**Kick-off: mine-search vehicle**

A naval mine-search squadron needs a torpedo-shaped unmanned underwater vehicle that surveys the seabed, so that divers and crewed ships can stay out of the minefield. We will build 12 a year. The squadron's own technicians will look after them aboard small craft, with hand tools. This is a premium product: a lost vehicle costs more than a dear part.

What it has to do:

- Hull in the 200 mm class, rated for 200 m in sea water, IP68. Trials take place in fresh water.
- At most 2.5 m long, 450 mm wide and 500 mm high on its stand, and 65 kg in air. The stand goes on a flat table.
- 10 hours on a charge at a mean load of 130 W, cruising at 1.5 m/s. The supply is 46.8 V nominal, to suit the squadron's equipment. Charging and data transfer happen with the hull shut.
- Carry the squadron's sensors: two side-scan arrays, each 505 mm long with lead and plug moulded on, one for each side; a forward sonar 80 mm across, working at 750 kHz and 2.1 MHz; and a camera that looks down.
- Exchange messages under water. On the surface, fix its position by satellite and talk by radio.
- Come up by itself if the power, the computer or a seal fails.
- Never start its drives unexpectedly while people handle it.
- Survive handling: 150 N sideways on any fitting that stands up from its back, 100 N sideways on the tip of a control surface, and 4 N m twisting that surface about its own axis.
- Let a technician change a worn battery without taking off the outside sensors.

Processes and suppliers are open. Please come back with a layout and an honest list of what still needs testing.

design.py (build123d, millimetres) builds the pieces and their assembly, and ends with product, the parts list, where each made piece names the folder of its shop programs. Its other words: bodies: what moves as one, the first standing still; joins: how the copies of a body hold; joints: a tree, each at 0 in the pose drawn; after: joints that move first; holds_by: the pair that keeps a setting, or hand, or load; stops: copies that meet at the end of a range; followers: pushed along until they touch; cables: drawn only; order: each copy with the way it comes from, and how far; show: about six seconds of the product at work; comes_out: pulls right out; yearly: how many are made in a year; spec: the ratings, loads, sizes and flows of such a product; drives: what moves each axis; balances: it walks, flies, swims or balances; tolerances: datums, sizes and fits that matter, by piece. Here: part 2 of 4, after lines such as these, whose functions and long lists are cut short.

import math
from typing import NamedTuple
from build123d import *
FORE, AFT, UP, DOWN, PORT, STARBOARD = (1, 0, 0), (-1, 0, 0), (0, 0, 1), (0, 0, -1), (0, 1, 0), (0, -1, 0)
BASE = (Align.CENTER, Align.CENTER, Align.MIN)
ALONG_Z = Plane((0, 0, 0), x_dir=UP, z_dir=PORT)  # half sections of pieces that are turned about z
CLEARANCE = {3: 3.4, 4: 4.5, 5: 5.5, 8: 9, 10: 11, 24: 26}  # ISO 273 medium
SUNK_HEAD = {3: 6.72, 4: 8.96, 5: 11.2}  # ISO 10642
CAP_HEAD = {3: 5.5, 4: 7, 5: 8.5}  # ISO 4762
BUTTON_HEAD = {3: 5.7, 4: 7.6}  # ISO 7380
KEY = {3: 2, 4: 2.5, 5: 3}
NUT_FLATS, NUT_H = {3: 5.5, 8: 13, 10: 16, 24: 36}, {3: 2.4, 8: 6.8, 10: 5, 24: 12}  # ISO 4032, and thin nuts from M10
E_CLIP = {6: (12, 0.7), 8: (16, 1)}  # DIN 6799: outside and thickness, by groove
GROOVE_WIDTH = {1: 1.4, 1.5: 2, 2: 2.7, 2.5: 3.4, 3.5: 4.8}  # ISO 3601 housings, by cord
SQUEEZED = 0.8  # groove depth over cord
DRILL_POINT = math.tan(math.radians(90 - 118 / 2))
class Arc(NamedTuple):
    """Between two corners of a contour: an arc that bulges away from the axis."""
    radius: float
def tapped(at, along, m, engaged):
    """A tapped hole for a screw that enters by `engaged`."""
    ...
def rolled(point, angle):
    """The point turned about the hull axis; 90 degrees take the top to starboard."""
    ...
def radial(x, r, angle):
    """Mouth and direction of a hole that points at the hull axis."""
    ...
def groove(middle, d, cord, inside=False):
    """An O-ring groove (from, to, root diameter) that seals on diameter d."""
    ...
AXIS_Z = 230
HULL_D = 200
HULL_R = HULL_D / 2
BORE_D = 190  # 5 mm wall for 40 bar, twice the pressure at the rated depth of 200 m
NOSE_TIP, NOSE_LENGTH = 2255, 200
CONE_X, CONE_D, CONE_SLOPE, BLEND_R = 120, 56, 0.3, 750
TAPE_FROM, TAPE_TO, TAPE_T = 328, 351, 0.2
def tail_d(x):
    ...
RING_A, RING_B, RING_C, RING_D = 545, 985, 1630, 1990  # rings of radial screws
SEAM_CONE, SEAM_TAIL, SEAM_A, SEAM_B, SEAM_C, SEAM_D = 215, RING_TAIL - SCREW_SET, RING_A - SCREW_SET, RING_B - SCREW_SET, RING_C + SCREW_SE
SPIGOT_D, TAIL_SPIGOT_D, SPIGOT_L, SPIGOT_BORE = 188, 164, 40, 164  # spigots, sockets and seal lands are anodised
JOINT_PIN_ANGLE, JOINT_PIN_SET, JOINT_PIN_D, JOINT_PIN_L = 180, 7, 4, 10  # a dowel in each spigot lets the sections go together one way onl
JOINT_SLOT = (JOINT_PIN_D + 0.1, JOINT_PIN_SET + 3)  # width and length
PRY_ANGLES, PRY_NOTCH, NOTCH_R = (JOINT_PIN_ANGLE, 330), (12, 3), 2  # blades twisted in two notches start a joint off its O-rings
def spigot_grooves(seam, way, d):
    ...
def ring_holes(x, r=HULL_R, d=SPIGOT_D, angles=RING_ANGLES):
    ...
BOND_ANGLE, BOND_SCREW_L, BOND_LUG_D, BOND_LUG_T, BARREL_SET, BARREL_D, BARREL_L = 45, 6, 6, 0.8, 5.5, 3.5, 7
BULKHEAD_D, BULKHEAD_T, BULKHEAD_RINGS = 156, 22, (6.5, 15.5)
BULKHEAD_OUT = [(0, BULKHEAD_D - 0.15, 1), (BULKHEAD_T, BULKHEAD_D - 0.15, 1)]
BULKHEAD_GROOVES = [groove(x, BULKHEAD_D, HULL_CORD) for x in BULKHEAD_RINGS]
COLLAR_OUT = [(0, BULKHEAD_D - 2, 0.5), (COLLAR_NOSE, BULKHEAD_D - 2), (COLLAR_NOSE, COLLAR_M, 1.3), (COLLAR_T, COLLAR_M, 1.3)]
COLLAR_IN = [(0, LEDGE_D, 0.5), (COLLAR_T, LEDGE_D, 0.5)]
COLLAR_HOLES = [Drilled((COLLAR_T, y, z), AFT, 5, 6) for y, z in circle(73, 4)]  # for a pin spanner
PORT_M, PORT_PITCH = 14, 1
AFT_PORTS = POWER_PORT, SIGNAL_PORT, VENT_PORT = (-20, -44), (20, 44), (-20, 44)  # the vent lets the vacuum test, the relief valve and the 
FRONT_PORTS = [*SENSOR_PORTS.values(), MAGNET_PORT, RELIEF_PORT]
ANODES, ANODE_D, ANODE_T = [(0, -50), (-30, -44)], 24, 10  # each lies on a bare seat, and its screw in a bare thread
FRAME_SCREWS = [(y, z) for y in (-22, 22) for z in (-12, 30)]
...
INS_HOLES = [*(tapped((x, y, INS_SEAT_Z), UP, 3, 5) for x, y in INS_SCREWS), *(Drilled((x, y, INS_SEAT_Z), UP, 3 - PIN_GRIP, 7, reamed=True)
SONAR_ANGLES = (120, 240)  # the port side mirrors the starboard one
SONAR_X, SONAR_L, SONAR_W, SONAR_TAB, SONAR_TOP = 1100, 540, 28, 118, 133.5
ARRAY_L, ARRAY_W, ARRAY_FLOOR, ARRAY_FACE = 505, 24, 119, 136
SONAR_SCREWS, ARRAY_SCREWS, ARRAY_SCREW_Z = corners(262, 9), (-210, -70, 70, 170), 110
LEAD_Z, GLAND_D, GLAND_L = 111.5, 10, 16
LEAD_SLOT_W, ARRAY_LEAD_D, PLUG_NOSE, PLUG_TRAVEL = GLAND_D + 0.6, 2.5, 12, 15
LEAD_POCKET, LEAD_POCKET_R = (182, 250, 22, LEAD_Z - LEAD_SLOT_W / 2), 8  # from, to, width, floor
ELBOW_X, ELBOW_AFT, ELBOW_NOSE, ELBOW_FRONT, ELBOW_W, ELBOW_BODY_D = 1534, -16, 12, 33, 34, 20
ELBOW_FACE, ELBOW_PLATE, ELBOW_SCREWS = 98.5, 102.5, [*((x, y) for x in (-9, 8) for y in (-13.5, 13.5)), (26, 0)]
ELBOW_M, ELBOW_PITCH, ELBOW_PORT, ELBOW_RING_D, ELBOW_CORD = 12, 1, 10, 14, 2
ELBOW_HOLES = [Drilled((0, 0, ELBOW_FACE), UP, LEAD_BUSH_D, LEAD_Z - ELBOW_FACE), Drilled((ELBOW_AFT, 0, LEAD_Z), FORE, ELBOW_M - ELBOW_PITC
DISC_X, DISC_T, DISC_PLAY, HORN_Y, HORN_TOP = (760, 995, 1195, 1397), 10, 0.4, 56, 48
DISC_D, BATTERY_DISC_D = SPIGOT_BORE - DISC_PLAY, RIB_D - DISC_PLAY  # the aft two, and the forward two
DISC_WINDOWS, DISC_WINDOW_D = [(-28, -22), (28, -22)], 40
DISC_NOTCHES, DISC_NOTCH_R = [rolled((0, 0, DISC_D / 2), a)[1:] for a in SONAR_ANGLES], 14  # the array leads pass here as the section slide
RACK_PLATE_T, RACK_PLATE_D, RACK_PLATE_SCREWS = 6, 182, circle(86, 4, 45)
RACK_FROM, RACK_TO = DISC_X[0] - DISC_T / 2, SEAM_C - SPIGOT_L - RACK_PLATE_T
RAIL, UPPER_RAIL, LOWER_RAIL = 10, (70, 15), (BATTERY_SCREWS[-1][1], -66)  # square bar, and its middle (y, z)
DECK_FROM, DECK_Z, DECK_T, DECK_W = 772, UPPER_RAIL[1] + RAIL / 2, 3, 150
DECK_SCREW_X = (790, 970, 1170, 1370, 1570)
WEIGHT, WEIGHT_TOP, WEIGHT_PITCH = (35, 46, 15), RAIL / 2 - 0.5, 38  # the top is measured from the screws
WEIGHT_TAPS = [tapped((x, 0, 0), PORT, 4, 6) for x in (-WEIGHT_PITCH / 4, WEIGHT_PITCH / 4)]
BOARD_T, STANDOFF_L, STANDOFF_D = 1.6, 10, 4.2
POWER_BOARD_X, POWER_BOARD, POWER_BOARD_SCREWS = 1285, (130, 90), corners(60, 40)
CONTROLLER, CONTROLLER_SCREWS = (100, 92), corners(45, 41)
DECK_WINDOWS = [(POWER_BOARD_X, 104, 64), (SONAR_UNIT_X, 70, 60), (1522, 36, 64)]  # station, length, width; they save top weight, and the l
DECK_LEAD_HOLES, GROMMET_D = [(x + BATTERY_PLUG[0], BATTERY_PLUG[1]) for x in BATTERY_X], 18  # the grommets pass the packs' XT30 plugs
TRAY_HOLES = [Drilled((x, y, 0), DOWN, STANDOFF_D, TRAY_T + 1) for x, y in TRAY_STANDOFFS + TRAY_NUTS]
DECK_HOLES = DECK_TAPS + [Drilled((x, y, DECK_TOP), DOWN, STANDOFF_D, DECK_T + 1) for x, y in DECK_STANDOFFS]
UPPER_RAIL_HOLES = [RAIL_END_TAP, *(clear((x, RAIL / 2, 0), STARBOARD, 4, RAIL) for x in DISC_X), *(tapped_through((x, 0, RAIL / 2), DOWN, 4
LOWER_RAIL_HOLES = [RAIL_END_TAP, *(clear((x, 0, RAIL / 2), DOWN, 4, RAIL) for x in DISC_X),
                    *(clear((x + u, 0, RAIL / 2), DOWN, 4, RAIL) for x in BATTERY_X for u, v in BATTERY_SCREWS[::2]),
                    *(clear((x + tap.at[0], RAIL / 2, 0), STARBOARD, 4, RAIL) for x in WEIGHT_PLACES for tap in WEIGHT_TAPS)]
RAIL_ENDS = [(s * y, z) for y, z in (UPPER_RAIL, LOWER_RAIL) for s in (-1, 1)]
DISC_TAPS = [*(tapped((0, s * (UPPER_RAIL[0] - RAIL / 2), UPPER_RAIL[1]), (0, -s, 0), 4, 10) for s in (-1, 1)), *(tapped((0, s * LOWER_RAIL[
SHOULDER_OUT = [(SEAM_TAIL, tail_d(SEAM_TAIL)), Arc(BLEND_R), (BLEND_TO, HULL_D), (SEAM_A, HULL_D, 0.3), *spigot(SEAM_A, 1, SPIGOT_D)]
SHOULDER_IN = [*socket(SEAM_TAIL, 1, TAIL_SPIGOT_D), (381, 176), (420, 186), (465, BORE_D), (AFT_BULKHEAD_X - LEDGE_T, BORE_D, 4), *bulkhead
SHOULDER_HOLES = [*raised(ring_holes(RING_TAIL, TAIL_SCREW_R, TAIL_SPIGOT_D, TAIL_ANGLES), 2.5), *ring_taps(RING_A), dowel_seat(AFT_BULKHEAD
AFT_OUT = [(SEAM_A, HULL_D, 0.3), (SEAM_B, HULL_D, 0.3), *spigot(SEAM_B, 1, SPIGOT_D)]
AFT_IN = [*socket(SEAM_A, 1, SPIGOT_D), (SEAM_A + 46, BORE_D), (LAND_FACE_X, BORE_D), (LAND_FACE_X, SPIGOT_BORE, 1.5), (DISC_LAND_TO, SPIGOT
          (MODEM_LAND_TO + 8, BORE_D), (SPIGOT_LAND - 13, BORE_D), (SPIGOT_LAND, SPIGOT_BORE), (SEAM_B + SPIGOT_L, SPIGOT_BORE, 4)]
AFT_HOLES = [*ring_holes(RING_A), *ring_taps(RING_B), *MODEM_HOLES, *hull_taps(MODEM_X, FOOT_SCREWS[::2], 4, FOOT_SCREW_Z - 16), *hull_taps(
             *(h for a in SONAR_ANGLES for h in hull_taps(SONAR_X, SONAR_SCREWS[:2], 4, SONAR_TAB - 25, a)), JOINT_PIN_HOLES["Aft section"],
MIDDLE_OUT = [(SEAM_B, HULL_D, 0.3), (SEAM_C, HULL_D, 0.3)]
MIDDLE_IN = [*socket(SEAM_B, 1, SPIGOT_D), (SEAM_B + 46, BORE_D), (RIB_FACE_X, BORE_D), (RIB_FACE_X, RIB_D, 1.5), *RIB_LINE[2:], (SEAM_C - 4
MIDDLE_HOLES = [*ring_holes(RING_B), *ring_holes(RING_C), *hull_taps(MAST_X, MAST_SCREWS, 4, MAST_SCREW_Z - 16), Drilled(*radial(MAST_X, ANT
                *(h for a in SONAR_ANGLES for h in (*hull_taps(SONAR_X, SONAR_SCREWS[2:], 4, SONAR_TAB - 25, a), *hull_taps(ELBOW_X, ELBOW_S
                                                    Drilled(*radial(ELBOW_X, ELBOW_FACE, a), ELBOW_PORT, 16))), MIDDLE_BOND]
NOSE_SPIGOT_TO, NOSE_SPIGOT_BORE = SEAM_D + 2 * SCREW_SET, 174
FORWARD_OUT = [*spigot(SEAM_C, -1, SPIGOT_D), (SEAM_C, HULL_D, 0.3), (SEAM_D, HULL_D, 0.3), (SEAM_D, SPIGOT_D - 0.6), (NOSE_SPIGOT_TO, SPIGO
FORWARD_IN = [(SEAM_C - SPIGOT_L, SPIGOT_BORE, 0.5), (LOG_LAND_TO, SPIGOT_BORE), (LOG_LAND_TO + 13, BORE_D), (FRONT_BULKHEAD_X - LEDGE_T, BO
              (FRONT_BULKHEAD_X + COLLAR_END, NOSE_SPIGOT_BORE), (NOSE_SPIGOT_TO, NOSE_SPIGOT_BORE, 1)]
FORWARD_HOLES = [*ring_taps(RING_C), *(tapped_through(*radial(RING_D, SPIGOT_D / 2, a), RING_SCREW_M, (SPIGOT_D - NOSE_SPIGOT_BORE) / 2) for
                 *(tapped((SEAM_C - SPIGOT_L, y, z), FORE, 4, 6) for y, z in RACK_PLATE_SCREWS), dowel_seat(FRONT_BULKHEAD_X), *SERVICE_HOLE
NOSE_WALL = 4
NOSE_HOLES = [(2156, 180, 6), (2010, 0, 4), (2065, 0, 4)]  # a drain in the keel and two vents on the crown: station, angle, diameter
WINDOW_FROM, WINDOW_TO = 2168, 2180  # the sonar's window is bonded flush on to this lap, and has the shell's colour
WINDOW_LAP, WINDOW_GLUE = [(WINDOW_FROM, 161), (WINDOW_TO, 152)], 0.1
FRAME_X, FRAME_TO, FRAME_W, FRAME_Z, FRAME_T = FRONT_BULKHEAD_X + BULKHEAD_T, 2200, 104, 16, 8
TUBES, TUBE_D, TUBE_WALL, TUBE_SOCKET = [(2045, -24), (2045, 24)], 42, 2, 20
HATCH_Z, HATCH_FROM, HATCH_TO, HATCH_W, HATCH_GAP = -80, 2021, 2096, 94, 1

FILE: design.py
TUBE_L, SHOT_L = FRAME_Z - HATCH_Z - 2, FRAME_Z - HATCH_Z - 4
SHOT_PLAY = 1  # on the radius: one solid slug stands in each tube, with room round it for sand
SHOT_D = TUBE_D - 2 * (TUBE_WALL + SHOT_PLAY)
SHOT_OUT = [(0, SHOT_D, 1), (SHOT_L, SHOT_D, 1)]
HINGE_X, HINGE_Z, HINGE_R, TONGUE_W, LUG_W, HINGE_PIN_D, HINGE_PIN_L, HATCH_OPEN = 2012, -92, 6, 24, 12, 4, 50, 97
MAGNET_X, MAGNET_D, MAGNET_H, KEEPER_T = 2080, 25, 20, 5
# A permanent magnet keeps the hatch shut without power, which takes 21 N of its 60 across the keeper's 0.05 mm coat.
# A pulse through its coil cancels the field: slugs and plunger then pull with 15 N or more against some 4 N, and the hatch falls.
KEEPER_CORD, KEEPER_STEM_D, KEEPER_STEM_L = 2, 8, 7.5  # the screw tightens on the end of the stem, and the keeper floats on an O-ring, so that it can settle flat on the magnet
KEEPER_WASHER, KEEPER_SCREW_L = (4.3, 12, 1), 8  # ISO 7093
KEEPER_OUT = [(-KEEPER_STEM_L, KEEPER_STEM_D, 0.3), (0, KEEPER_STEM_D), (0, MAGNET_D, 0.4), (KEEPER_T, MAGNET_D, 0.4)]
KEEPER_HOLE = tapped((0, 0, -KEEPER_STEM_L), UP, 4, KEEPER_SCREW_L - KEEPER_WASHER[2])  # blind, so that the pole face is whole
KEEPER_Z = HATCH_Z - KEEPER_T
KEEPER_FOOT_Z = KEEPER_Z - KEEPER_STEM_L
PLUNGER_Y, PLUNGER_D, PLUNGER_L, PLUNGER_PIN_D, PLUNGER_STROKE = 21, 6, 15, 3, 2.5
PLUNGER_Z = HATCH_Z + 2
ALTIMETER_X, ALTIMETER_D, ALTIMETER_Z = 2125, 40, -76
CAMERA_X, CAMERA_Y, CAMERA_D, CAMERA_Z = ALTIMETER_X, 50, 40, -52  # looks down through the shell, on the port side
LOOKOUT_X, LOOKOUT_R, LOOKOUT_H = 2178, 40, 50
ALTIMETER_SCREWS, CAMERA_SCREWS, LOOKOUT_SCREWS = [(0, -14), (0, 14)], [(-14, 0), (14, 0)], [(0, -24), (0, 24)]
SENSORS = [((ALTIMETER_X, 0), ALTIMETER_SCREWS), ((LOOKOUT_X, 0), LOOKOUT_SCREWS), ((CAMERA_X, CAMERA_Y), CAMERA_SCREWS)]
SENSOR_SCREWS = [(x + u, y + v) for (x, y), spots in SENSORS for u, v in spots]
PINGER_Y, PINGER_D, PINGER_SCREWS = -36, 30, (2010, 2095)
WET_PLUG_D, LEAD_BOSS_D = 16, 17  # a sensor's plug passes the hole in the frame that its lead's boss then fills

# ---------------------------------------------------------------- display cradles
CRADLE_X, CRADLE_T, CRADLE_W, CRADLE_TOP, CRADLE_BASE = (525, 1820), 15, 226, AXIS_Z - 8, (100, 240, 10)
CRADLE_PLAY = 0.4  # on the radius, so that the hull can't wedge the horns apart


# ================================================================ features that many pieces use
def contour(points, bore=False):
    """The corners (station, radius, radius of the arc that leads there) of a turned contour, with its chamfers drawn in."""
    marks, arc = [], 0
    for p in points:
        if isinstance(p, Arc):
            arc = p.radius
        else:
            marks.append((Vector(p[0], p[1] / 2), p[2] if len(p) > 2 else 0, arc))
            arc = 0
    face = Vector(0, 1 if bore else -1)
    line = []
    for k, (at, size, arc) in enumerate(marks):
        if size:
            ways = [(marks[n][0] - at).normalized() if 0 <= n < len(marks) else face for n in (k - 1, k + 1)]
            line += [((at + way * size).X, (at + way * size).Y, 0) for way in ways]
        else:
            line.append((at.X, at.Y, arc))
    return line


def half_section(outside, inside=(), plane=Plane.XY):
    """The half section of a turned piece; without a bore it is closed along the axis."""
    out, bore = contour(outside), contour(inside, bore=True) if inside else []
    start = [] if bore and bore[0][0] == out[0][0] else [(out[0][0], 0, 0)]
    rim = out + (bore[::-1] or [(out[-1][0], 0, 0)]) + start + out[:1]
    with BuildSketch(plane) as half:
        with BuildLine():
            for a, b in zip(rim, rim[1:]):
                if b[2]:
                    RadiusArc(a[:2], b[:2], b[2])
                elif math.dist(a[:2], b[:2]) > 1e-6:
                    Line(a[:2], b[:2])
        make_face()
    return half.sketch


def cut_grooves(grooves, axis=Axis.X, inside=False):
    for start, end, d in grooves:
        ring = ([(start, d), (end, d)], ()) if inside else ([(start, d + 12), (end, d + 12)], [(start, d), (end, d)])
        revolve(half_section(*ring, Plane.XY if axis == Axis.X else ALONG_Z), axis, mode=Mode.SUBTRACT)


def drill(holes):
    """Cuts holes as drills leave them, with their points, threads and countersinks."""
    cutters = []
    for hole in holes:
        mouth = [(-0.8, hole.sink + 1.6), ((hole.sink - hole.d) / 2, hole.d)] if hole.sink else [(-1, hole.tap or hole.d)]
        thread = [(hole.tap_depth, hole.tap), (hole.tap_depth, hole.d)] if hole.tap else []
        shape = half_section([*mouth, *thread, (hole.depth, hole.d), (hole.depth + hole.d / 2 * DRILL_POINT, 0)], plane=ALONG_Z)
        cutters.append(Plane(hole.at, z_dir=hole.along).location * Rot(0, 0, 30) * Solid.revolve(shape.face(), 360, Axis.Z))
    add(cutters, mode=Mode.SUBTRACT)


def rod(start, way, d, length, mode=Mode.ADD):
    """A round boss, or with Mode.SUBTRACT a flat-bottomed bore."""
    with Locations(Plane(start, z_dir=way)):
        Cylinder(d / 2, length, align=BASE, mode=mode)


def bore(start, way, d, length):
    rod(start, way, d, length, Mode.SUBTRACT)


def block(x, y, z, mode=Mode.ADD):
    """A box between two limits on each axis."""
    with Locations((sum(x) / 2, sum(y) / 2, sum(z) / 2)):
        Box(abs(x[1] - x[0]), abs(y[1] - y[0]), abs(z[1] - z[0]), mode=mode)


def both(size, middle=0):
    return middle - size / 2, middle + size / 2


def saddle(length):
    """Hollows a fitting's underside to the hull."""
    bore((-length / 2 - 1, 0, 0), FORE, HULL_D, length + 2)


def radial_bore(x, angle, outside):
    """Bores a turned contour, whose stations are radii of the hull, into the wall."""
    foot, out = (x, 0, 0), rolled(UP, angle)
    revolve(half_section(outside, plane=Plane(foot, x_dir=out, z_dir=rolled(PORT, angle))), Axis(foot, out), mode=Mode.SUBTRACT)


def notch_socket(seam, d=SPIGOT_D, pry_angles=PRY_ANGLES, play=0):
    """Cuts the slot for the spigot's dowel and the pry notches into a socket's mouth."""
    for angle, (width, length) in [(JOINT_PIN_ANGLE, JOINT_SLOT), *((a, PRY_NOTCH) for a in pry_angles)]:
        with BuildSketch(Plane(rolled((seam, 0, d / 2 - 2), angle), x_dir=FORE, z_dir=rolled(UP, angle))) as notch:
            RectangleRounded(2 * length, width + play, NOTCH_R)
        extrude(notch.sketch, 12, mode=Mode.SUBTRACT)


# ================================================================ hull
def make_tail_cone():
    with BuildPart() as cone:
        revolve(half_section(CONE_OUT, CONE_IN), Axis.X)
        cut_grooves(CONE_GROOVES)
        cut_grooves(MOTOR_GROOVES, inside=True)
        for y, z in CONE_SCREWS:
            bore((SCALLOP_X, y, z), AFT, SCALLOP_W, SCALLOP_X - CONE_X)
        drill(CONE_HOLES + MOTOR_TAPS)
    return cone.part


def make_fin_section():
    with BuildPart() as section:
        revolve(half_section(FIN_SECTION_OUT, FIN_SECTION_IN), Axis.X)
        cut_grooves(spigot_grooves(SEAM_TAIL, 1, TAIL_SPIGOT_D))
        for angle in FIN_ANGLES:
            radial_bore(FIN_X, angle, CARTRIDGE_MOUTH)
            bore(*radial(FIN_X, CARTRIDGE_SEAT, angle), CARTRIDGE_M, 15)
        bore(*radial(TAIL_ANODE_X, HULL_R, TAIL_ANODE_ANGLE), ANODE_D + 2, HULL_R - TAIL_ANODE_Z)
        drill([*FIN_SECTION_HOLES, TAIL_ANODE_TAP])
    return section.part


def make_tail_shoulder():
    with BuildPart() as shoulder:
        revolve(half_section(SHOULDER_OUT, SHOULDER_IN), Axis.X)
        cut_grooves(spigot_grooves(SEAM_A, 1, SPIGOT_D))
        notch_socket(SEAM_TAIL, TAIL_SPIGOT_D)
        drill(SHOULDER_HOLES)
    return shoulder.part


def make_aft_section():
    with BuildPart() as section:
        revolve(half_section(AFT_OUT, AFT_IN), Axis.X)
        cut_grooves(spigot_grooves(SEAM_B, 1, SPIGOT_D))
        radial_bore(MODEM_X, 0, [(MODEM_BORE_D / 2 - 5, STEM_D), *STEM_LEAD_IN])
        notch_socket(SEAM_A)
        drill(AFT_HOLES)
    return section.part


def make_middle_section():
    with BuildPart() as section:
        revolve(half_section(MIDDLE_OUT, MIDDLE_IN), Axis.X)
        bore((MAST_X, 0, ANTENNA_SEAT), UP, ANTENNA_BASE_D + 2, 2)
        for angle in SONAR_ANGLES:
            with Locations(Rot(angle, 0, 0)):
                block((ELBOW_X + ELBOW_AFT - 0.5, ELBOW_X + ELBOW_FRONT + 0.5), both(2 * ELBOW_W), (ELBOW_FACE, HULL_R + 1), Mode.SUBTRACT)
        for seam in (SEAM_B, SEAM_C):
            notch_socket(seam)
        drill(MIDDLE_HOLES)
    return section.part


def make_forward_section():
    with BuildPart() as section:
        revolve(half_section(FORWARD_OUT, FORWARD_IN), Axis.X)
        cut_grooves(spigot_grooves(SEAM_C, -1, SPIGOT_D))
        bore((LOG_X, 0, -LOG_FACE), DOWN, LOG_D + 1, HULL_R - LOG_FACE)
        bore((LOG_X, 0, -LOG_FACE), UP, LOG_BODY_D + 0.2, 20)
        for x in SERVICE_PORTS:
            bore(*radial(x, HULL_R, SERVICE_ANGLE), SERVICE_SPOT_D, HULL_R - SERVICE_FACE)
        for angle in KEY_ANGLES:
            radial_bore(SERVICE_X, angle, RUN_KEY_POCKET)
        drill(FORWARD_HOLES)
    return section.part


def bulkhead(ports, holes):
    with BuildPart() as disc:
        revolve(half_section(BULKHEAD_OUT), Axis.X)
        cut_grooves(BULKHEAD_GROOVES)
        for y, z in ports:
            bore((0, y, z), FORE, PORT_M, BULKHEAD_T)
        drill(holes)
    return disc.part


def make_aft_bulkhead():
    return bulkhead(AFT_PORTS, BULKHEAD_HOLES)


def make_front_bulkhead():
    return bulkhead(FRONT_PORTS, [*BULKHEAD_HOLES, *FRONT_FACE_HOLES, BULKHEAD_BOND])


def make_locking_collar():
    with BuildPart() as collar:
        revolve(half_section(COLLAR_OUT, COLLAR_IN), Axis.X)
        drill(COLLAR_HOLES)
    return collar.part


def make_bulkhead_tray():
    with BuildPart() as tray:
        with BuildSketch(Plane.XZ):
            with BuildLine():
                FilletPolyline((-TRAY_L, 0), (-TRAY_T, 0), (-TRAY_T, TRAY_FLANGE), radius=SHEET_R)
                offset(amount=TRAY_T, side=Side.RIGHT)
            make_face()
            with Locations((-TRAY_L, TRAY_FLANGE)):
                Rectangle(TRAY_L, TRAY_FLANGE + TRAY_T, align=(Align.MIN, Align.MAX), mode=Mode.INTERSECT)
        extrude(amount=TRAY_W / 2, both=True)
        for y, z in TRAY_SCREWS:
            bore((0, y, z), AFT, CLEARANCE[4], TRAY_T)
        drill(TRAY_HOLES)
    return tray.part


# ================================================================ nose
def nose_lines(wall, start):
    with BuildSketch() as half:
        with Locations((NOSE_TIP - NOSE_LENGTH, 0)):
            Ellipse(NOSE_LENGTH - wall, HULL_R - wall)
            Rectangle(NOSE_TIP - NOSE_LENGTH - start, HULL_R - wall, align=(Align.MAX, Align.MIN))
        with Locations((start, 0)):
            Rectangle(NOSE_TIP - start, HULL_R, align=(Align.MIN, Align.MIN), mode=Mode.INTERSECT)
    return half.sketch

def make_nose_shell():
    with BuildPart() as shell:
        revolve(nose_lines(0, SEAM_D), Axis.X)
        revolve(nose_lines(NOSE_WALL, NOSE_SPIGOT_TO + 2), Axis.X, mode=Mode.SUBTRACT)
        revolve(half_section([(SEAM_D, SPIGOT_D + 2), (SEAM_D + 1, SPIGOT_D), (NOSE_SPIGOT_TO + 3, SPIGOT_D)]), Axis.X, mode=Mode.SUBTRACT)
        rod((HINGE_X, -TONGUE_W / 2 - LUG_W, HINGE_Z), PORT, 2 * HINGE_R - 2, TONGUE_W + 2 * LUG_W)
        block((HATCH_FROM - HATCH_GAP, HATCH_TO + HATCH_GAP), both(HATCH_W + 2 * HATCH_GAP), (-HULL_R - 1, HATCH_Z + 5), Mode.SUBTRACT)
        block((HINGE_X - HINGE_R - HATCH_GAP, HATCH_FROM), both(TONGUE_W + 1), (-HULL_R - 1, HATCH_Z), Mode.SUBTRACT)
        block((HINGE_X + 4, HATCH_FROM), both(HATCH_W), (-HULL_R - 1, HINGE_Z - 3), Mode.SUBTRACT)
        revolve(nose_lines(0, SEAM_D), Axis.X, mode=Mode.INTERSECT)
        split(bisect_by=Plane.YZ.offset(WINDOW_TO), keep=Keep.BOTTOM)
        revolve(half_section([(WINDOW_FROM, HULL_D), (WINDOW_TO, HULL_D)], WINDOW_LAP), Axis.X, mode=Mode.SUBTRACT)
        bore((HINGE_X, -HULL_R / 2, HINGE_Z), PORT, HINGE_PIN_D + 0.1, HULL_R)
        bore((ALTIMETER_X, 0, ALTIMETER_Z), DOWN, ALTIMETER_D + 4, 30)
        bore((CAMERA_X, CAMERA_Y, CAMERA_Z + 10), DOWN, CAMERA_D + 6, 60)
        for x, angle, d in NOSE_HOLES:
            bore(*radial(x, HULL_R + 1, angle), d, HULL_R / 2)
        notch_socket(SEAM_D, pry_angles=(), play=0.4)
        drill(ring_holes(RING_D))
    return shell.part


def make_sonar_window():
    """The forward sonar looks through this cap, whose polyurethane matches the water in density and speed of sound."""
    with BuildPart() as window:
        revolve(nose_lines(0, SEAM_D), Axis.X)
        revolve(nose_lines(NOSE_WALL, SEAM_D), Axis.X, mode=Mode.SUBTRACT)
        split(bisect_by=Plane.YZ.offset(WINDOW_FROM))
        revolve(half_section([(x, d + 2 * WINDOW_GLUE) for x, d in WINDOW_LAP]), Axis.X, mode=Mode.SUBTRACT)
    return window.part


def make_hatch():
    with BuildPart() as hatch:
        block((HATCH_FROM, HATCH_TO), both(HATCH_W), (-HULL_R - 1, HATCH_Z))
        # The front edge is an arc about the hinge, so that it keeps its gap to the shell as the hatch falls
        rod((HINGE_X, -HULL_R, HINGE_Z), PORT, 2 * (HATCH_TO - HINGE_X), HULL_D, Mode.INTERSECT)
        revolve(nose_lines(0, SEAM_D), Axis.X, mode=Mode.INTERSECT)
        block((HINGE_X, HATCH_FROM), both(TONGUE_W), both(2 * HINGE_R, HINGE_Z))
        rod((HINGE_X, -TONGUE_W / 2, HINGE_Z), PORT, 2 * HINGE_R, TONGUE_W)
        bore((HINGE_X, -TONGUE_W / 2, HINGE_Z), PORT, HINGE_PIN_D + 0.5, TONGUE_W)
        bore((MAGNET_X, 0, HATCH_Z), DOWN, MAGNET_D + 0.8, KEEPER_T + SQUEEZED * KEEPER_CORD)
        bore((MAGNET_X, 0, HATCH_Z), DOWN, KEEPER_STEM_D + 0.6, 25)
        bore((MAGNET_X, 0, KEEPER_FOOT_Z), DOWN, KEEPER_WASHER[1] + 1, 10)
    return hatch.part


def make_keeper():
    with BuildPart() as keeper:
        revolve(half_section(KEEPER_OUT, plane=ALONG_Z), Axis.Z)
        drill([KEEPER_HOLE])
    return keeper.part


def make_nose_frame():
    with BuildPart() as frame:
        with BuildSketch(Plane.XY.offset(FRAME_Z)):
            side = [(FRAME_X, 32), (2000, FRAME_W / 2), (2100, FRAME_W / 2), (FRAME_TO, 32)]
            Polygon(*((x, -y) for x, y in side), *side[::-1], align=None)
            with Locations((CAMERA_X, CAMERA_Y)):
                Circle(CAMERA_D / 2 + 2)
        extrude(amount=FRAME_T)
        block((FRAME_X, FRAME_X + FRAME_T), both(64), (-18, 36))
        with BuildSketch(Plane.XZ):
            Polygon((FRAME_X, -18), (FRAME_X + FRAME_T, -18), (MAGNET_X, FRAME_Z - 4), (MAGNET_X, FRAME_Z), (FRAME_X, FRAME_Z), align=None)
        extrude(amount=3, both=True)
        for x, y in TUBES:
            rod((x, y, FRAME_Z), DOWN, TUBE_D + 7, TUBE_SOCKET)
        for x, y in TUBES:
            bore((x, y, FRAME_Z), DOWN, TUBE_D + 0.5, TUBE_SOCKET)
            bore((x, y, FRAME_Z), UP, 4, FRAME_T)  # lets the air out
        rod((MAGNET_X, 0, HATCH_Z + MAGNET_H), UP, MAGNET_D - 7, FRAME_Z - HATCH_Z - MAGNET_H)
        block(both(8, MAGNET_X), (0, PLUNGER_Y), (HATCH_Z + MAGNET_H + 1, HATCH_Z + MAGNET_H + 12))
        rod((MAGNET_X, PLUNGER_Y, PLUNGER_Z + 2), UP, 2 * PLUNGER_D, MAGNET_H + 8)
        bore((MAGNET_X, PLUNGER_Y, PLUNGER_Z), UP, PLUNGER_D + 0.2, PLUNGER_L)
        bore((MAGNET_X, 0, HATCH_Z + MAGNET_H), UP, CLEARANCE[4], 10)
        bore((MAGNET_X, 0, HATCH_Z + MAGNET_H + 8), UP, 9, HULL_R)
        for y, z in FRAME_SCREWS:
            bore((FRAME_X, y, z), FORE, CLEARANCE[4], FRAME_T)
        for x, y in SENSOR_SCREWS + [(x, PINGER_Y) for x in PINGER_SCREWS]:
            bore((x, y, FRAME_Z), UP, CLEARANCE[4], FRAME_T)
        for (x, y), spots in SENSORS:
            bore((x, y, FRAME_Z), UP, LEAD_BOSS_D + 1, FRAME_T)
    return frame.part


def make_ballast_tube():
    with BuildPart() as tube:
        with BuildSketch():
            Circle(TUBE_D / 2)
            Circle(TUBE_D / 2 - TUBE_WALL, mode=Mode.SUBTRACT)
        extrude(amount=TUBE_L)
    return tube.part


def make_ballast_shot():
    """The drop weight. Austenitic stainless neither rusts fast in its tube nor clings to the holding magnet."""
    with BuildPart() as slug:
        revolve(half_section(SHOT_OUT, plane=ALONG_Z), Axis.Z)
    return slug.part


# ================================================================ fin drive
def foil(z):
    """The fin's symmetric NACA section at height z."""
    lead = FIN_TIP_LEAD + (FIN_ROOT_LEAD - FIN_TIP_LEAD) * (FIN_TIP - z) / (FIN_TIP - FIN_ROOT_FRONT)
    chord = lead - FIN_TRAIL
    steps = [(1 - math.cos(math.pi * k / 10)) / 2 for k in range(11)]
    side = [(lead - chord * u, 5 * FIN_THICK * chord * (0.2969 * u**0.5 - 0.126 * u - 0.3516 * u**2 + 0.2843 * u**3 - 0.1036 * u**4) + FIN_EDGE / 2 * u) for u in steps]
    with BuildSketch(Plane.XY.offset(z)) as section:
        with BuildLine():
            Spline(*side[::-1], *((x, -y) for x, y in side[1:]))
            Line((FIN_TRAIL, -side[-1][1]), side[-1])
        make_face()
    return section.sketch


def make_fin():
    with BuildPart() as fin:
        loft([foil(FIN_ROOT_AFT - 5), foil(FIN_TIP)], ruled=True)
        split(bisect_by=Plane((FIN_TRAIL, 0, FIN_ROOT_AFT), z_dir=(FIN_ROOT_AFT - FIN_ROOT_FRONT, 0, FIN_ROOT_LEAD - FIN_TRAIL)))
        bore((0, 0, FIN_SHAFT_TO), DOWN, FIN_SHAFT_D + 0.3, FIN_SHAFT_TO - FIN_ROOT_AFT)
        block(both(FIN_PIN_L + 1), both(FIN_PIN_D + 0.2), (FIN_ROOT_AFT, FIN_PIN_Z + FIN_PIN_D / 2 + 0.6), Mode.SUBTRACT)
        bore((0, 0, FIN_SHAFT_TO), UP, CLEARANCE[3], FIN_SCREW_Z - FIN_SHAFT_TO)
        bore((0, 0, FIN_SCREW_Z), UP, FIN_HOLE_D, FIN_TIP - FIN_SCREW_Z)
        with BuildSketch(Plane(((FIN_HOLE_D - FIN_SLOT_L) / 2, 0, FIN_TIP))):
            SlotOverall(FIN_SLOT_L, FIN_HOLE_D)
        extrude(amount=-FIN_SLOT_DEPTH, mode=Mode.SUBTRACT)
    return fin.part


def make_fin_shaft():
    with BuildPart() as shaft:
        revolve(half_section(FIN_SHAFT_OUT, plane=ALONG_Z), Axis.Z)
        cut_grooves(FIN_SHAFT_GROOVES, Axis.Z)
        for side in (-1, 1):
            block((side * TONGUE_T / 2, side * FIN_STUB_D), both(FIN_SHAFT_D), (FIN_SHAFT_FROM, FIN_SHAFT_FROM + TONGUE_L), Mode.SUBTRACT)
        drill([FIN_SHAFT_HOLE, FIN_PIN_HOLE])
    return shaft.part


def make_cartridge():
    with BuildPart() as cartridge:
        revolve(half_section(CARTRIDGE_OUT, CARTRIDGE_IN, ALONG_Z), Axis.Z)
        cut_grooves(CARTRIDGE_GROOVES, Axis.Z)
        cut_grooves(CARTRIDGE_RELIEF, Axis.Z, inside=True)
        block(both(CARTRIDGE_D + 2), both(SPANNER_SLOT[0]), (CARTRIDGE_TO - SPANNER_SLOT[1], CARTRIDGE_TO), Mode.SUBTRACT)
    return cartridge.part


def make_top_plate():
    with BuildPart() as plate:
        revolve(half_section(TOP_PLATE_OUT, TOP_PLATE_IN, ALONG_Z), Axis.Z)
        cut_grooves(TOP_PLATE_GROOVES, Axis.Z)
        cut_grooves(TOP_PLATE_INNER_GROOVES, Axis.Z, inside=True)
        drill(TOP_PLATE_HOLES)
    return plate.part


def coupler_outline():
    with BuildSketch() as outline:
        Circle(COUPLER_D / 2)
        RectangleRounded(FINGER_W, FINGER_L, 1, align=(Align.CENTER, Align.MIN))
        fillet(outline.vertices().filter_by_position(Axis.Y, 1, COUPLER_D / 2), 3.5)
    return outline.sketch


def make_coupler():
    with BuildPart() as coupler:
        rod((0, 0, COUPLER_FROM), UP, COUPLER_D, COUPLER_TO - COUPLER_FROM)
        extrude(Pos(0, 0, FINGER_FROM) * coupler_outline(), COUPLER_TO - FINGER_FROM)
        for z, width, turn in ((COUPLER_FROM, SERVO_SLOT_W, 0), (COUPLER_MIDDLE, SHAFT_SLOT_W, 90)):
            with BuildSketch(Plane.XY.offset(z)):
                RectangleRounded(COUPLER_SLOT_L, width, COUPLER_SLOT_R, rotation=turn)
            extrude(amount=TONGUE_L, mode=Mode.SUBTRACT)
        chamfer(coupler.faces().sort_by(Axis.Z)[-1].inner_wires()[0].edges(), COUPLER_LEAD)
    return coupler.part


def bend(plane, centre, start, leg):
    """A sheet's section in a square bend about `centre`, from the underside of the flat up to the top of its leg."""
    with BuildSketch(plane) as section:
        with Locations(centre):
            Circle(SHEET_R + BRACKET_T)
            Circle(SHEET_R, mode=Mode.SUBTRACT)
            Rectangle(SHEET_R + BRACKET_T, SHEET_R + BRACKET_T, align=(Align.MIN if start > 0 else Align.MAX, Align.MAX), mode=Mode.INTERSECT)
        with Locations((centre[0] + start * (SHEET_R + BRACKET_T / 2), centre[1])):
            Rectangle(BRACKET_T, leg - centre[1], align=(Align.CENTER, Align.MIN))
    return section.sketch


def make_servo_bracket():
    wall, under = SERVO_WALL_X - FIN_X, BRACKET_TOP - BRACKET_T
    with BuildPart() as bracket:
        block((wall + BRACKET_T + SHEET_R, BRACKET_FRONT), both(BRACKET_W), (under, BRACKET_TOP))
        extrude(bend(Plane.XZ, (wall + BRACKET_T + SHEET_R, BRACKET_TOP + SHEET_R), -1, BRACKET_FOOT), BRACKET_W / 2, both=True)
        extrude(bend(Plane.YZ, (BRACKET_W / 2, BRACKET_TOP + SHEET_R), 1, STOP_TAB_TOP), STOP_TAB_L / 2, both=True)
        block(both(STOP_GAP), (STOP_TAB_Y, STOP_TAB_Y + BRACKET_T), (STOP_NOTCH_Z, STOP_TAB_TOP), Mode.SUBTRACT)
        block((SERVO_AFT - 0.3, SERVO_FRONT + 0.3), both(SERVO_W + 0.6), (under, BRACKET_TOP), Mode.SUBTRACT)
        for y, z in BRACKET_SCREWS:
            bore((wall, y, z), FORE, CLEARANCE[3], BRACKET_T)
        for x in SERVO_SCREWS:
            bore((x, 0, under), UP, CLEARANCE[3], BRACKET_T)
    return bracket.part


# ================================================================ thruster
def make_motor_housing():
    with BuildPart() as housing:
        revolve(half_section(HOUSING_OUT, HOUSING_IN), Axis.X)
        drill(HOUSING_HOLES)
    return housing.part


def make_seal_carrier():
    with BuildPart() as carrier:
        revolve(half_section(CARRIER_OUT, CARRIER_IN), Axis.X)
        cut_grooves(CARRIER_GROOVES)
        drill(CARRIER_HOLES)
    return carrier.part


def make_end_bell():
    with BuildPart() as bell:
        revolve(half_section(BELL_OUT, BELL_IN), Axis.X)
        drill(BELL_HOLES)
    return bell.part


def make_propeller_shaft():
    with BuildPart() as shaft:
        revolve(half_section(SHAFT_OUT), Axis.X)
        cut_grooves(SHAFT_RELIEFS + ROTOR_GROOVES)
        block((STACK_FROM, STEADY_X), both(SHAFT_D), (ROTOR_FLAT, SHAFT_D), Mode.SUBTRACT)
        drill(SHAFT_HOLES)
    return shaft.part


def make_duct():
    with BuildPart() as duct:
        with BuildSketch():
            with BuildLine():
                Spline(*DUCT_SKIN, tangents=((1, 0), (-1, 0)))
                Polyline(DUCT_SKIN[-1], (THROAT_FROM, THROAT_D / 2), (DUCT_AFT, THROAT_D / 2 + 1), DUCT_SKIN[0])
            make_face()
        revolve(axis=Axis.X)
        revolve(half_section([(DUCT_HUB_FROM, DUCT_HUB_D, 2), (DUCT_HUB_TO, DUCT_HUB_D, 1.5)],
                             [(DUCT_HUB_FROM, CARRIER_D + 0.6), (CARRIER_FLANGE, CARRIER_D + 0.6, 0.6), (CARRIER_FLANGE, MOTOR_D + 0.5), (DUCT_HUB_TO, MOTOR_D + 0.5, 0.4)]), Axis.X)
        with BuildSketch(*(Plane(rolled((STRUT_X, 0, DUCT_HUB_D / 2 - 1), a), x_dir=FORE, z_dir=rolled(UP, a)) for a in STRUT_ANGLES)):
            Ellipse(STRUT_CHORD / 2, STRUT_T / 2)
        extrude(amount=STRUT_TO - DUCT_HUB_D / 2 + 1)
        fillet(duct.edges(Select.NEW), STRUT_BLEND)
        for y, z in DUCT_SCREWS:
            bore((DUCT_SCREW_X, y, z), AFT, 6.2, DUCT_SCREW_X - DUCT_HUB_FROM)
            bore((DUCT_SCREW_X, y, z), FORE, CLEARANCE[3], CARRIER_FLANGE - DUCT_SCREW_X)
    return duct.part


def make_propeller():
    # Three right-handed Kaplan blades of constant pitch
    with BuildPart() as blade:
        for r, chord, thick in BLADE:
            angle = math.atan(PROP_PITCH / (2 * math.pi * r))
            with BuildSketch(Plane((PROP_X, 0, r), x_dir=(math.sin(angle), -math.cos(angle), 0), z_dir=UP)):
                with BuildLine():
                    lead, trail = chord / 2, -chord / 2
                    ThreePointArc((trail, BLADE_EDGE), (0, thick), (lead, BLADE_EDGE))
                    Polyline((lead, BLADE_EDGE), (lead, 0), (trail, 0), (trail, BLADE_EDGE))
                make_face()
        loft()
        rod((HUB_FROM, 0, 0), FORE, PROP_D, HUB_TO - HUB_FROM, Mode.INTERSECT)
    with BuildPart() as propeller:
        revolve(half_section([(HUB_FROM, CAP_D, 0.3), (HUB_TO, CAP_D, 0.5)], [(HUB_FROM, SHAFT_D + 0.3), (HUB_TO, SHAFT_D + 0.3, 0.5)]), Axis.X)
        with Locations(*(Rot(360 * k / BLADES, 0, 0) for k in range(BLADES))):
            add(blade.part)
        block((DRIVE_PIN_X - DRIVE_PIN_D / 2, HUB_TO), both(DRIVE_PIN_D + 0.2), both(DRIVE_PIN_L + 1), Mode.SUBTRACT)
    return propeller.part


def make_hub_cap():
    with BuildPart() as cap:
        revolve(half_section(CAP_OUT, CAP_IN), Axis.X)
        drill([CAP_HOLE, CAP_LOCK])
    return cap.part


# ================================================================ hull fittings
def seat(x, width, floor, d):
    """The blank of a seat that lies against the hull's bore."""
    block(x, both(width), (floor, d / 2 + 1))
    rod((x[0], 0, 0), FORE, d, x[1] - x[0], Mode.INTERSECT)


def make_modem_seat():
    with BuildPart() as doubler:
        seat(both(MODEM_SEAT[0]), MODEM_SEAT[1], MODEM_SEAT_Z, MODEM_BORE_D)
        bore((0, 0, MODEM_SEAT_Z), UP, STEM_NUT_ROOM, STEM_NUT_Z - MODEM_SEAT_Z)
        bore((0, 0, STEM_NUT_Z), UP, CLEARANCE[STEM_M], 15)
        drill(MODEM_TAPS)
    return doubler.part


def make_modem_foot():
    with BuildPart() as foot:
        revolve(half_section(FOOT_OUT, FOOT_IN, ALONG_Z), Axis.Z)
        saddle(FOOT_D)
        for x, y in FOOT_SCREWS:
            bore((x, y, FOOT_SCREW_Z), UP, 8, FOOT_TOP - FOOT_SCREW_Z)
            bore((x, y, FOOT_SCREW_Z), DOWN, CLEARANCE[4], 20)
        drill(FOOT_TAPS)
    return foot.part


def make_guard_rod():
    with BuildPart() as post:
        revolve(half_section(ROD_OUT, plane=ALONG_Z), Axis.Z)
        cut_grooves(ROD_RELIEF, Axis.Z)
        drill([ROD_HOLE, ROD_TOMMY_HOLE])
    return post.part


def make_guard_ring():
    with BuildPart() as ring:
        with BuildSketch(Plane.XY.offset(GUARD_Z)):
            Circle(GUARD_D / 2 + 1)
            Circle(GUARD_BORE / 2 - 1, mode=Mode.SUBTRACT)
        extrude(amount=GUARD_T)
        drill(GUARD_HOLES)
    return ring.part


def rhombus(z, size, wall=0):
    a, b = size[0] / 2, size[1] / 2
    shrink = 1 - wall * math.hypot(a, b) / (a * b)
    with BuildSketch(Plane.XY.offset(z)) as section:
        tip = a * shrink + 2 * MAST_EDGE
        Polygon((tip, 0), (0, b * shrink), (-tip, 0), (0, -b * shrink), align=None)
        fillet(section.vertices(), MAST_EDGE)
    return section.sketch


def make_mast():
    """A flooded fairing round the potted antenna."""
    with BuildPart() as mast:
        with BuildSketch(Plane.XY.offset(MAST_FOOT_TOP)):
            RectangleRounded(*MAST_FOOT, 7)
        extrude(amount=-20)
        fillet(mast.edges().group_by(Axis.Z)[-1], 4)
        saddle(MAST_FOOT[0])
        loft([rhombus(MAST_FOOT_TOP, MAST_ROOT), rhombus(MAST_TOP, MAST_TIP)])
        fillet(mast.edges().group_by(Axis.Z)[-1], MAST_WALL)
        loft([rhombus(HULL_R - 5, MAST_ROOT, MAST_WALL), rhombus(MAST_TOP - MAST_WALL, MAST_TIP, MAST_WALL)], mode=Mode.SUBTRACT)
        bore((0, 0, ANTENNA_TOP), UP, LENS_D + 0.8, LENS_TOP - ANTENNA_TOP)
        bore((0, -MAST_ROOT[1], MAST_VENT_Z), PORT, 3, 2 * MAST_ROOT[1])
        bore((0, 0, HULL_R + 2), PORT, 4, MAST_FOOT[1])  # drain
        for x, y in MAST_SCREWS:
            bore((x, y, MAST_SCREW_Z), UP, 8, 5)
            bore((x, y, MAST_SCREW_Z), DOWN, CLEARANCE[4], 15)
    return mast.part

def make_depth_sensor_seat():
    with BuildPart() as doubler:
        seat(both(DEPTH_SEAT[0]), DEPTH_SEAT[1], DEPTH_SEAT_Z, BORE_D)
        bore((0, 0, DEPTH_FACE), UP, DEPTH_HEAD_D + 1, 5)
        bore((0, 0, DEPTH_FACE), DOWN, CLEARANCE[ANTENNA_M], 20)
        drill(DEPTH_TAPS)
    return doubler.part


def make_inertial_seat():
    with BuildPart() as pad:
        seat(both(INS_SEAT[0]), INS_SEAT[1], INS_SEAT_Z, BORE_D)
        drill(INS_HOLES)
    return pad.part


def blister(wall=0):
    """The service cover's two sections, or those of its hollow."""
    with BuildSketch(Plane.XY.offset(COVER_FROM)) as base:
        SlotOverall(*(size - 2 * wall for size in COVER_BASE))
    with BuildSketch(Plane.XY.offset(COVER_TOP - wall)) as crown:
        SlotOverall(*(size - wall for size in COVER_CROWN))
    return [base.sketch, crown.sketch]


def make_service_cover():
    """A flooded fairing over the charge connector and the vacuum port; with it off, both stand clear of the hull."""
    with BuildPart() as cover:
        loft(blister())
        fillet(cover.edges().group_by(Axis.Z)[-1], 5)
        loft(blister(COVER_WALL), mode=Mode.SUBTRACT)
        for x, y in COVER_SCREWS:
            rod((x, y, COVER_FROM), UP, 13, COVER_SCREW_Z - COVER_FROM)
            bore((x, y, COVER_SCREW_Z), UP, 8, COVER_TOP - COVER_SCREW_Z)
            bore((x, y, COVER_SCREW_Z), DOWN, CLEARANCE[4], COVER_SCREW_Z - COVER_FROM)
        saddle(COVER_BASE[0])
        bore((-COVER_BASE[0], 0, HULL_R + 5), FORE, 3, 2 * COVER_BASE[0])  # vent and drain
    return cover.part


def make_run_key():
    with BuildPart() as key:
        revolve(half_section(RUN_KEY_OUT, plane=ALONG_Z), Axis.Z)
        cut_grooves([groove(RUN_KEY_RING_Z, RUN_KEY_D, RUN_KEY_CORD)], Axis.Z)
        with BuildSketch(Plane.XZ):
            with Locations((0, HULL_R + 8)):
                RectangleRounded(20, 12, 4)
            with Locations((0, HULL_R + 9)):
                Circle(2.5, mode=Mode.SUBTRACT)  # for a lanyard
        extrude(amount=2, both=True)
        block((7, RUN_KEY_D / 2), both(2), (RUN_KEY_FLOOR, HULL_R + 1), Mode.SUBTRACT)  # lets water pass under the O-ring
        bore((0, 0, RUN_KEY_FLOOR), UP, KEY_MAGNET[0] + 0.3, KEY_MAGNET[1] + 1)  # the magnet is potted in epoxy
    return key.part


def make_array_carrier():
    start, end, width, floor = LEAD_POCKET
    with BuildPart() as carrier:
        block(both(SONAR_L), both(SONAR_W), (HULL_R - 2, SONAR_TAB))
        block(both(ARRAY_L), both(SONAR_W), (SONAR_TAB, SONAR_TOP))
        block(both(ARRAY_L), both(ARRAY_W), (ARRAY_FLOOR, SONAR_TOP), Mode.SUBTRACT)
        saddle(SONAR_L)
        with BuildSketch(Plane(((start + end) / 2, 0, floor))):
            RectangleRounded(end - start, width, LEAD_POCKET_R)
        extrude(amount=ARRAY_FLOOR - floor, mode=Mode.SUBTRACT)
        block((end - LEAD_POCKET_R, SONAR_L / 2), both(LEAD_SLOT_W), (floor, ARRAY_FLOOR), Mode.SUBTRACT)
        for x, y in SONAR_SCREWS:
            bore((x, y, SONAR_TAB), DOWN, CLEARANCE[4], 25)
        for x in ARRAY_SCREWS:
            bore((x, 0, ARRAY_SCREW_Z), DOWN, 8, 15)
            bore((x, 0, ARRAY_SCREW_Z), UP, CLEARANCE[4], 10)
    return carrier.part


def make_sonar_elbow():
    with BuildPart() as elbow:
        with BuildSketch(Plane(((ELBOW_AFT + ELBOW_FRONT) / 2, 0, ELBOW_FACE))):
            RectangleRounded(ELBOW_FRONT - ELBOW_AFT, ELBOW_W, 3)
        extrude(amount=ELBOW_PLATE - ELBOW_FACE)
        block((ELBOW_AFT, ELBOW_NOSE), both(ELBOW_BODY_D), (ELBOW_PLATE, LEAD_Z))
        rod((ELBOW_AFT, 0, LEAD_Z), FORE, ELBOW_BODY_D, ELBOW_NOSE - ELBOW_AFT)
        with BuildSketch(Plane.XY.offset(ELBOW_FACE)):
            Circle(ELBOW_RING_D / 2 + GROOVE_WIDTH[ELBOW_CORD])
            Circle(ELBOW_RING_D / 2, mode=Mode.SUBTRACT)
        extrude(amount=SQUEEZED * ELBOW_CORD, mode=Mode.SUBTRACT)
        drill(ELBOW_HOLES)
        for x, y in ELBOW_SCREWS:
            bore((x, y, ELBOW_PLATE), DOWN, CLEARANCE[3], 5)
    return elbow.part


# ================================================================ rack
def rack_disc(d):
    with BuildPart() as disc:
        with BuildSketch(Plane.YZ):
            Circle(d / 2)
            with Locations((0, HORN_TOP)):
                Rectangle(d, d, align=(Align.CENTER, Align.MIN), mode=Mode.SUBTRACT)
            with Locations((0, DECK_Z - 0.5)):
                Rectangle(2 * HORN_Y, d, align=(Align.CENTER, Align.MIN), mode=Mode.SUBTRACT)
            with Locations(*((s * (UPPER_RAIL[0] + RAIL), UPPER_RAIL[1]) for s in (-1, 1))):
                Rectangle(3 * RAIL, RAIL + 0.3, mode=Mode.SUBTRACT)
            with Locations(*((s * LOWER_RAIL[0], LOWER_RAIL[1] - RAIL) for s in (-1, 1))):
                Rectangle(RAIL + 0.3, 3 * RAIL, mode=Mode.SUBTRACT)
            with Locations(*DISC_WINDOWS):
                Circle(DISC_WINDOW_D / 2, mode=Mode.SUBTRACT)
            with Locations(*DISC_NOTCHES):
                Circle(DISC_NOTCH_R, mode=Mode.SUBTRACT)
        extrude(amount=DISC_T / 2, both=True)
        drill(DISC_TAPS)
    return disc.part


def make_rack_disc():
    return rack_disc(DISC_D)


def make_battery_disc():
    return rack_disc(BATTERY_DISC_D)


def make_rack_plate():
    with BuildPart() as plate:
        with BuildSketch(Plane.YZ):
            Circle(RACK_PLATE_D / 2)
            with Locations((0, 10)):
                RectangleRounded(116, 116, 25, mode=Mode.SUBTRACT)
            with Locations(*RACK_PLATE_SCREWS, *RAIL_ENDS):
                Circle(CLEARANCE[4] / 2, mode=Mode.SUBTRACT)
        extrude(amount=RACK_PLATE_T)
    return plate.part


def rail(holes):
    with BuildPart() as bar:
        block((RACK_FROM, RACK_TO), both(RAIL), both(RAIL))
        drill(holes)
    return bar.part


def make_upper_rail():
    return rail(UPPER_RAIL_HOLES)


def make_lower_rail():
    return rail(LOWER_RAIL_HOLES)


def make_deck():
    with BuildPart() as deck:
        with BuildSketch(Plane.XY.offset(DECK_Z)):
            with Locations((DECK_FROM, 0)):
                RectangleRounded(RACK_TO - DECK_FROM - 4, DECK_W, 4, align=(Align.MIN, Align.CENTER))
            with Locations(*((x, s * DECK_W / 2) for x in DISC_X[1:] for s in (-1, 1))):
                RectangleRounded(DISC_T + 4, DECK_W - 2 * HORN_Y + 2, 1.5, mode=Mode.SUBTRACT)
            with Locations(*((x, s * UPPER_RAIL[0]) for x in DECK_SCREW_X for s in (-1, 1))):
                Circle(CLEARANCE[4] / 2, mode=Mode.SUBTRACT)
            with Locations(*DECK_LEAD_HOLES):
                Circle(GROMMET_D / 2, mode=Mode.SUBTRACT)
            for x, length, width in DECK_WINDOWS:
                with Locations((x, 0)):
                    RectangleRounded(length, width, 8, mode=Mode.SUBTRACT)
        extrude(amount=DECK_T)
        drill(DECK_HOLES)
    return deck.part


def make_trim_weight():
    length, width, height = WEIGHT
    with BuildPart() as weight:
        block(both(length), (0, width), (WEIGHT_TOP - height, WEIGHT_TOP))
        drill(WEIGHT_TAPS)
    return weight.part


def board(size, screws):
    with BuildPart() as laminate:
        with BuildSketch():
            Rectangle(*size)
            with Locations(*screws):
                Circle(3.2 / 2, mode=Mode.SUBTRACT)
        extrude(amount=BOARD_T)
    return laminate.part


def make_controller_board():
    return board(CONTROLLER, CONTROLLER_SCREWS)


def make_power_board():
    return board(POWER_BOARD, POWER_BOARD_SCREWS)


# ================================================================ display cradle
def make_cradle_plate():
    with BuildPart() as plate:
        with BuildSketch(Plane.YZ) as outline:
            with Locations((0, CRADLE_BASE[2])):
                Rectangle(CRADLE_W, CRADLE_TOP - CRADLE_BASE[2], align=(Align.CENTER, Align.MIN))
            with Locations((0, AXIS_Z + CRADLE_PLAY)):
                Circle(HULL_R + CRADLE_PLAY, mode=Mode.SUBTRACT)
            fillet(outline.vertices().group_by(Axis.Y)[-1], 5)
        extrude(amount=CRADLE_T / 2, both=True)
    return plate.part


def make_cradle_base():
    with BuildPart() as base:
        with BuildSketch():
            RectangleRounded(*CRADLE_BASE[:2], 2)
        extrude(amount=CRADLE_BASE[2])
    return base.part


# ================================================================ standard parts
def screw(m, length, head):
    """A socket screw from the contour of its head; the shank points to -z."""
    top = head[-1][0]
    with BuildPart() as part:
        revolve(half_section([(-length, m, 0.1 * m), *head], plane=ALONG_Z), Axis.Z)
        with BuildSketch(Plane.XY.offset(top)):
            RegularPolygon(KEY[m] / 2 * (0.75 if len(head) == 1 else 1), 6, major_radius=False)
        extrude(amount=-0.4 * m, mode=Mode.SUBTRACT)
    return part.part


def make_cap_screw(m, length):
    return screw(m, length, [(0, m), (0, CAP_HEAD[m]), (m, CAP_HEAD[m], 0.1 * m)])


def make_sunk_screw(m, length):
    return screw(m, length, [((m - SUNK_HEAD[m]) / 2, m), (0, SUNK_HEAD[m])])


def make_button_screw(m, length):
    return screw(m, length, [(0, m), (0, BUTTON_HEAD[m]), (0.1 * m, BUTTON_HEAD[m]), Arc(m), (0.55 * m, m)])


def make_set_screw(m, length):
    return screw(m, length, [(0, m)])


def make_nut(m, crown=0):
    flats, height = NUT_FLATS[m], NUT_H[m]
    with BuildPart() as nut:
        with BuildSketch():
            RegularPolygon(flats / 2, 6, major_radius=False)
        extrude(amount=height)
        if crown:
            rod((0, 0, height), UP, flats - 1, crown)
        bore((0, 0, 0), UP, m, height + crown)
    return nut.part


def make_ring(inner, outer, width, edge=0):
    # Washers, shims, standoffs without their clinch heads, and bearing rings without their balls
    with BuildPart() as ring:
        revolve(half_section([(0, outer, edge), (width, outer, edge)], [(0, inner, edge), (width, inner, edge)], ALONG_Z), Axis.Z)
    return ring.part


def make_bonding_lug():
    with BuildPart() as lug:
        with BuildSketch():
            Circle(BOND_LUG_D / 2)
            Rectangle(BARREL_SET, BARREL_D - 1, align=(Align.MIN, Align.CENTER))
            Circle(3.2 / 2, mode=Mode.SUBTRACT)
        extrude(amount=BOND_LUG_T)
        rod((BARREL_SET, 0, 0), UP, BARREL_D, BARREL_L)
    return lug.part


def make_clinch_nut():
    with BuildPart() as nut:
        revolve(half_section([(-0.9, STANDOFF_D), (0, STANDOFF_D), (0, 6.3), (1.5, 6.3)], [(-0.9, 3), (1.5, 3)], ALONG_Z), Axis.Z)
    return nut.part


def make_pin(d, length):
    with BuildPart() as pin:
        revolve(half_section([(0, d, 0.3), (length, d, 0.3)], plane=ALONG_Z), Axis.Z)
    return pin.part


def make_o_ring(inner, cord):
    with BuildPart() as ring:
        Torus((inner + cord) / 2, cord / 2)
    return ring.part


def make_e_clip(d):
    outside, thickness = E_CLIP[d]
    with BuildPart() as clip:
        with BuildSketch():
            Circle(outside / 2)
            Circle(d / 2, mode=Mode.SUBTRACT)
            Rectangle(outside / 2, 0.88 * d, align=(Align.MIN, Align.CENTER), mode=Mode.SUBTRACT)
        extrude(amount=thickness)
    return clip.part


def make_lip_seal(shaft, outer, width):
    """The open side, at z = width, faces the pressure."""
    with BuildPart() as seal:
        web = (outer - shaft) / 3
        revolve(half_section([(0, outer, 0.3), (width, outer)], [(0, shaft + 0.6), (0.7 * width, shaft - 0.2), (0.8 * width, shaft + web),
                                                               (0.4 * width, shaft + 1.2 * web), (0.4 * width, outer - web), (width, outer - web)], ALONG_Z), Axis.Z)
    return seal.part


def make_grommet():
    with BuildPart() as grommet:
        hole, flange = GROMMET_D - 5, GROMMET_D + 4
        revolve(half_section([(-1.5, GROMMET_D), (0, GROMMET_D + 1.4), (0, GROMMET_D), (DECK_T, GROMMET_D), (DECK_T, flange), (DECK_T + 1.5, flange)], [(-1.5, hole), (DECK_T + 1.5, hole)], ALONG_Z), Axis.Z)
    return grommet.part


def make_lead_bush():
    with BuildPart() as bush:
        length = BELL_TO - STEADY_X
        revolve(half_section([(-length, LEAD_BUSH_D + 0.3, 0.5), (0, LEAD_BUSH_D + 0.3), (0, 9), (1.5, 9)], [(-length, 5.2), (1.5, 5.2)], ALONG_Z), Axis.Z)
    return bush.part


def make_joint_tape():
    with BuildPart() as tape:
        stations = [TAPE_FROM, (TAPE_FROM + TAPE_TO) / 2, TAPE_TO]
        with BuildSketch():
            with BuildLine():
                under = ThreePointArc(*((x, tail_d(x) / 2) for x in stations))
                over = ThreePointArc(*((x, tail_d(x) / 2 + TAPE_T) for x in stations))
                Line(under @ 0, over @ 0)
                Line(under @ 1, over @ 1)
            make_face()
        revolve(axis=Axis.X)
    return tape.part


# ================================================================ bought units
def make_servo():
    with BuildPart() as case:
        with BuildSketch(Plane(((SERVO_AFT + SERVO_FRONT) / 2, 0, SERVO_FROM))):
            RectangleRounded(SERVO_FRONT - SERVO_AFT, SERVO_W, 1.5)
        extrude(amount=SERVO_TO - SERVO_FROM)
        block((SERVO_AFT - SERVO_LUG, SERVO_FRONT + SERVO_LUG), both(SERVO_W - 4), (BRACKET_TOP, BRACKET_TOP + 2))
        for x in SERVO_SCREWS:
            bore((x, 0, BRACKET_TOP), UP, CLEARANCE[3], 2)
        bore((0, 0, SERVO_TO), DOWN, SERVO_SHAFT_D + 0.06, 8)
    return case.part


def make_servo_output():
    with BuildPart() as output:
        top = COUPLER_MIDDLE - END_PLAY
        rod((0, 0, SERVO_TO - 8), UP, SERVO_SHAFT_D, top - SERVO_TO + 8)
        for side in (-1, 1):
            block(both(SERVO_SHAFT_D + 2), (side * TONGUE_T / 2, side * SERVO_SHAFT_D), (top - TONGUE_L, top), Mode.SUBTRACT)
    return output.part


def make_stator():
    with BuildPart() as stator:
        ends, stack = STATOR_D - 3, STATOR_D - 0.06
        revolve(half_section([(STACK_FROM - WINDING, ends, 2), (STACK_FROM, ends), (STACK_FROM, stack, 0.4), (STACK_TO, stack), (STACK_TO, ends), (STACK_TO + WINDING, ends, 1)],
                             [(STACK_FROM - WINDING, STATOR_BORE, 1), (STACK_TO + WINDING, STATOR_BORE, 1)]), Axis.X)
    return stator.part


def make_rotor():
    with BuildPart() as rotor:
        end = STACK_TO + WINDING
        revolve(half_section([(ROTOR_FROM, ROTOR_HUB_D), (STACK_FROM, ROTOR_HUB_D), (STACK_FROM, STATOR_BORE - 1), (end, STATOR_BORE - 1), (end, ROTOR_HUB_D), (ROTOR_TO, ROTOR_HUB_D)],
                             [(ROTOR_FROM, ROTOR_SEAT_D, 0.2), (ROTOR_TO, ROTOR_SEAT_D)]), Axis.X)
        block((STACK_FROM + 1, ROTOR_TO), both(ROTOR_SEAT_D), (ROTOR_FLAT + 0.03, ROTOR_SEAT_D / 2 + 0.2))
    return rotor.part


def make_hall_ring():
    with BuildPart() as ring:
        with BuildSketch(Plane.YZ.offset(STACK_TO + WINDING)):
            Circle(STATOR_D / 2 - 1.5)
            Circle(STATOR_BORE / 2, mode=Mode.SUBTRACT)
            with Locations(PHASE_HOLE):
                Circle(4, mode=Mode.SUBTRACT)
        extrude(amount=BOARD_T)
    return ring.part
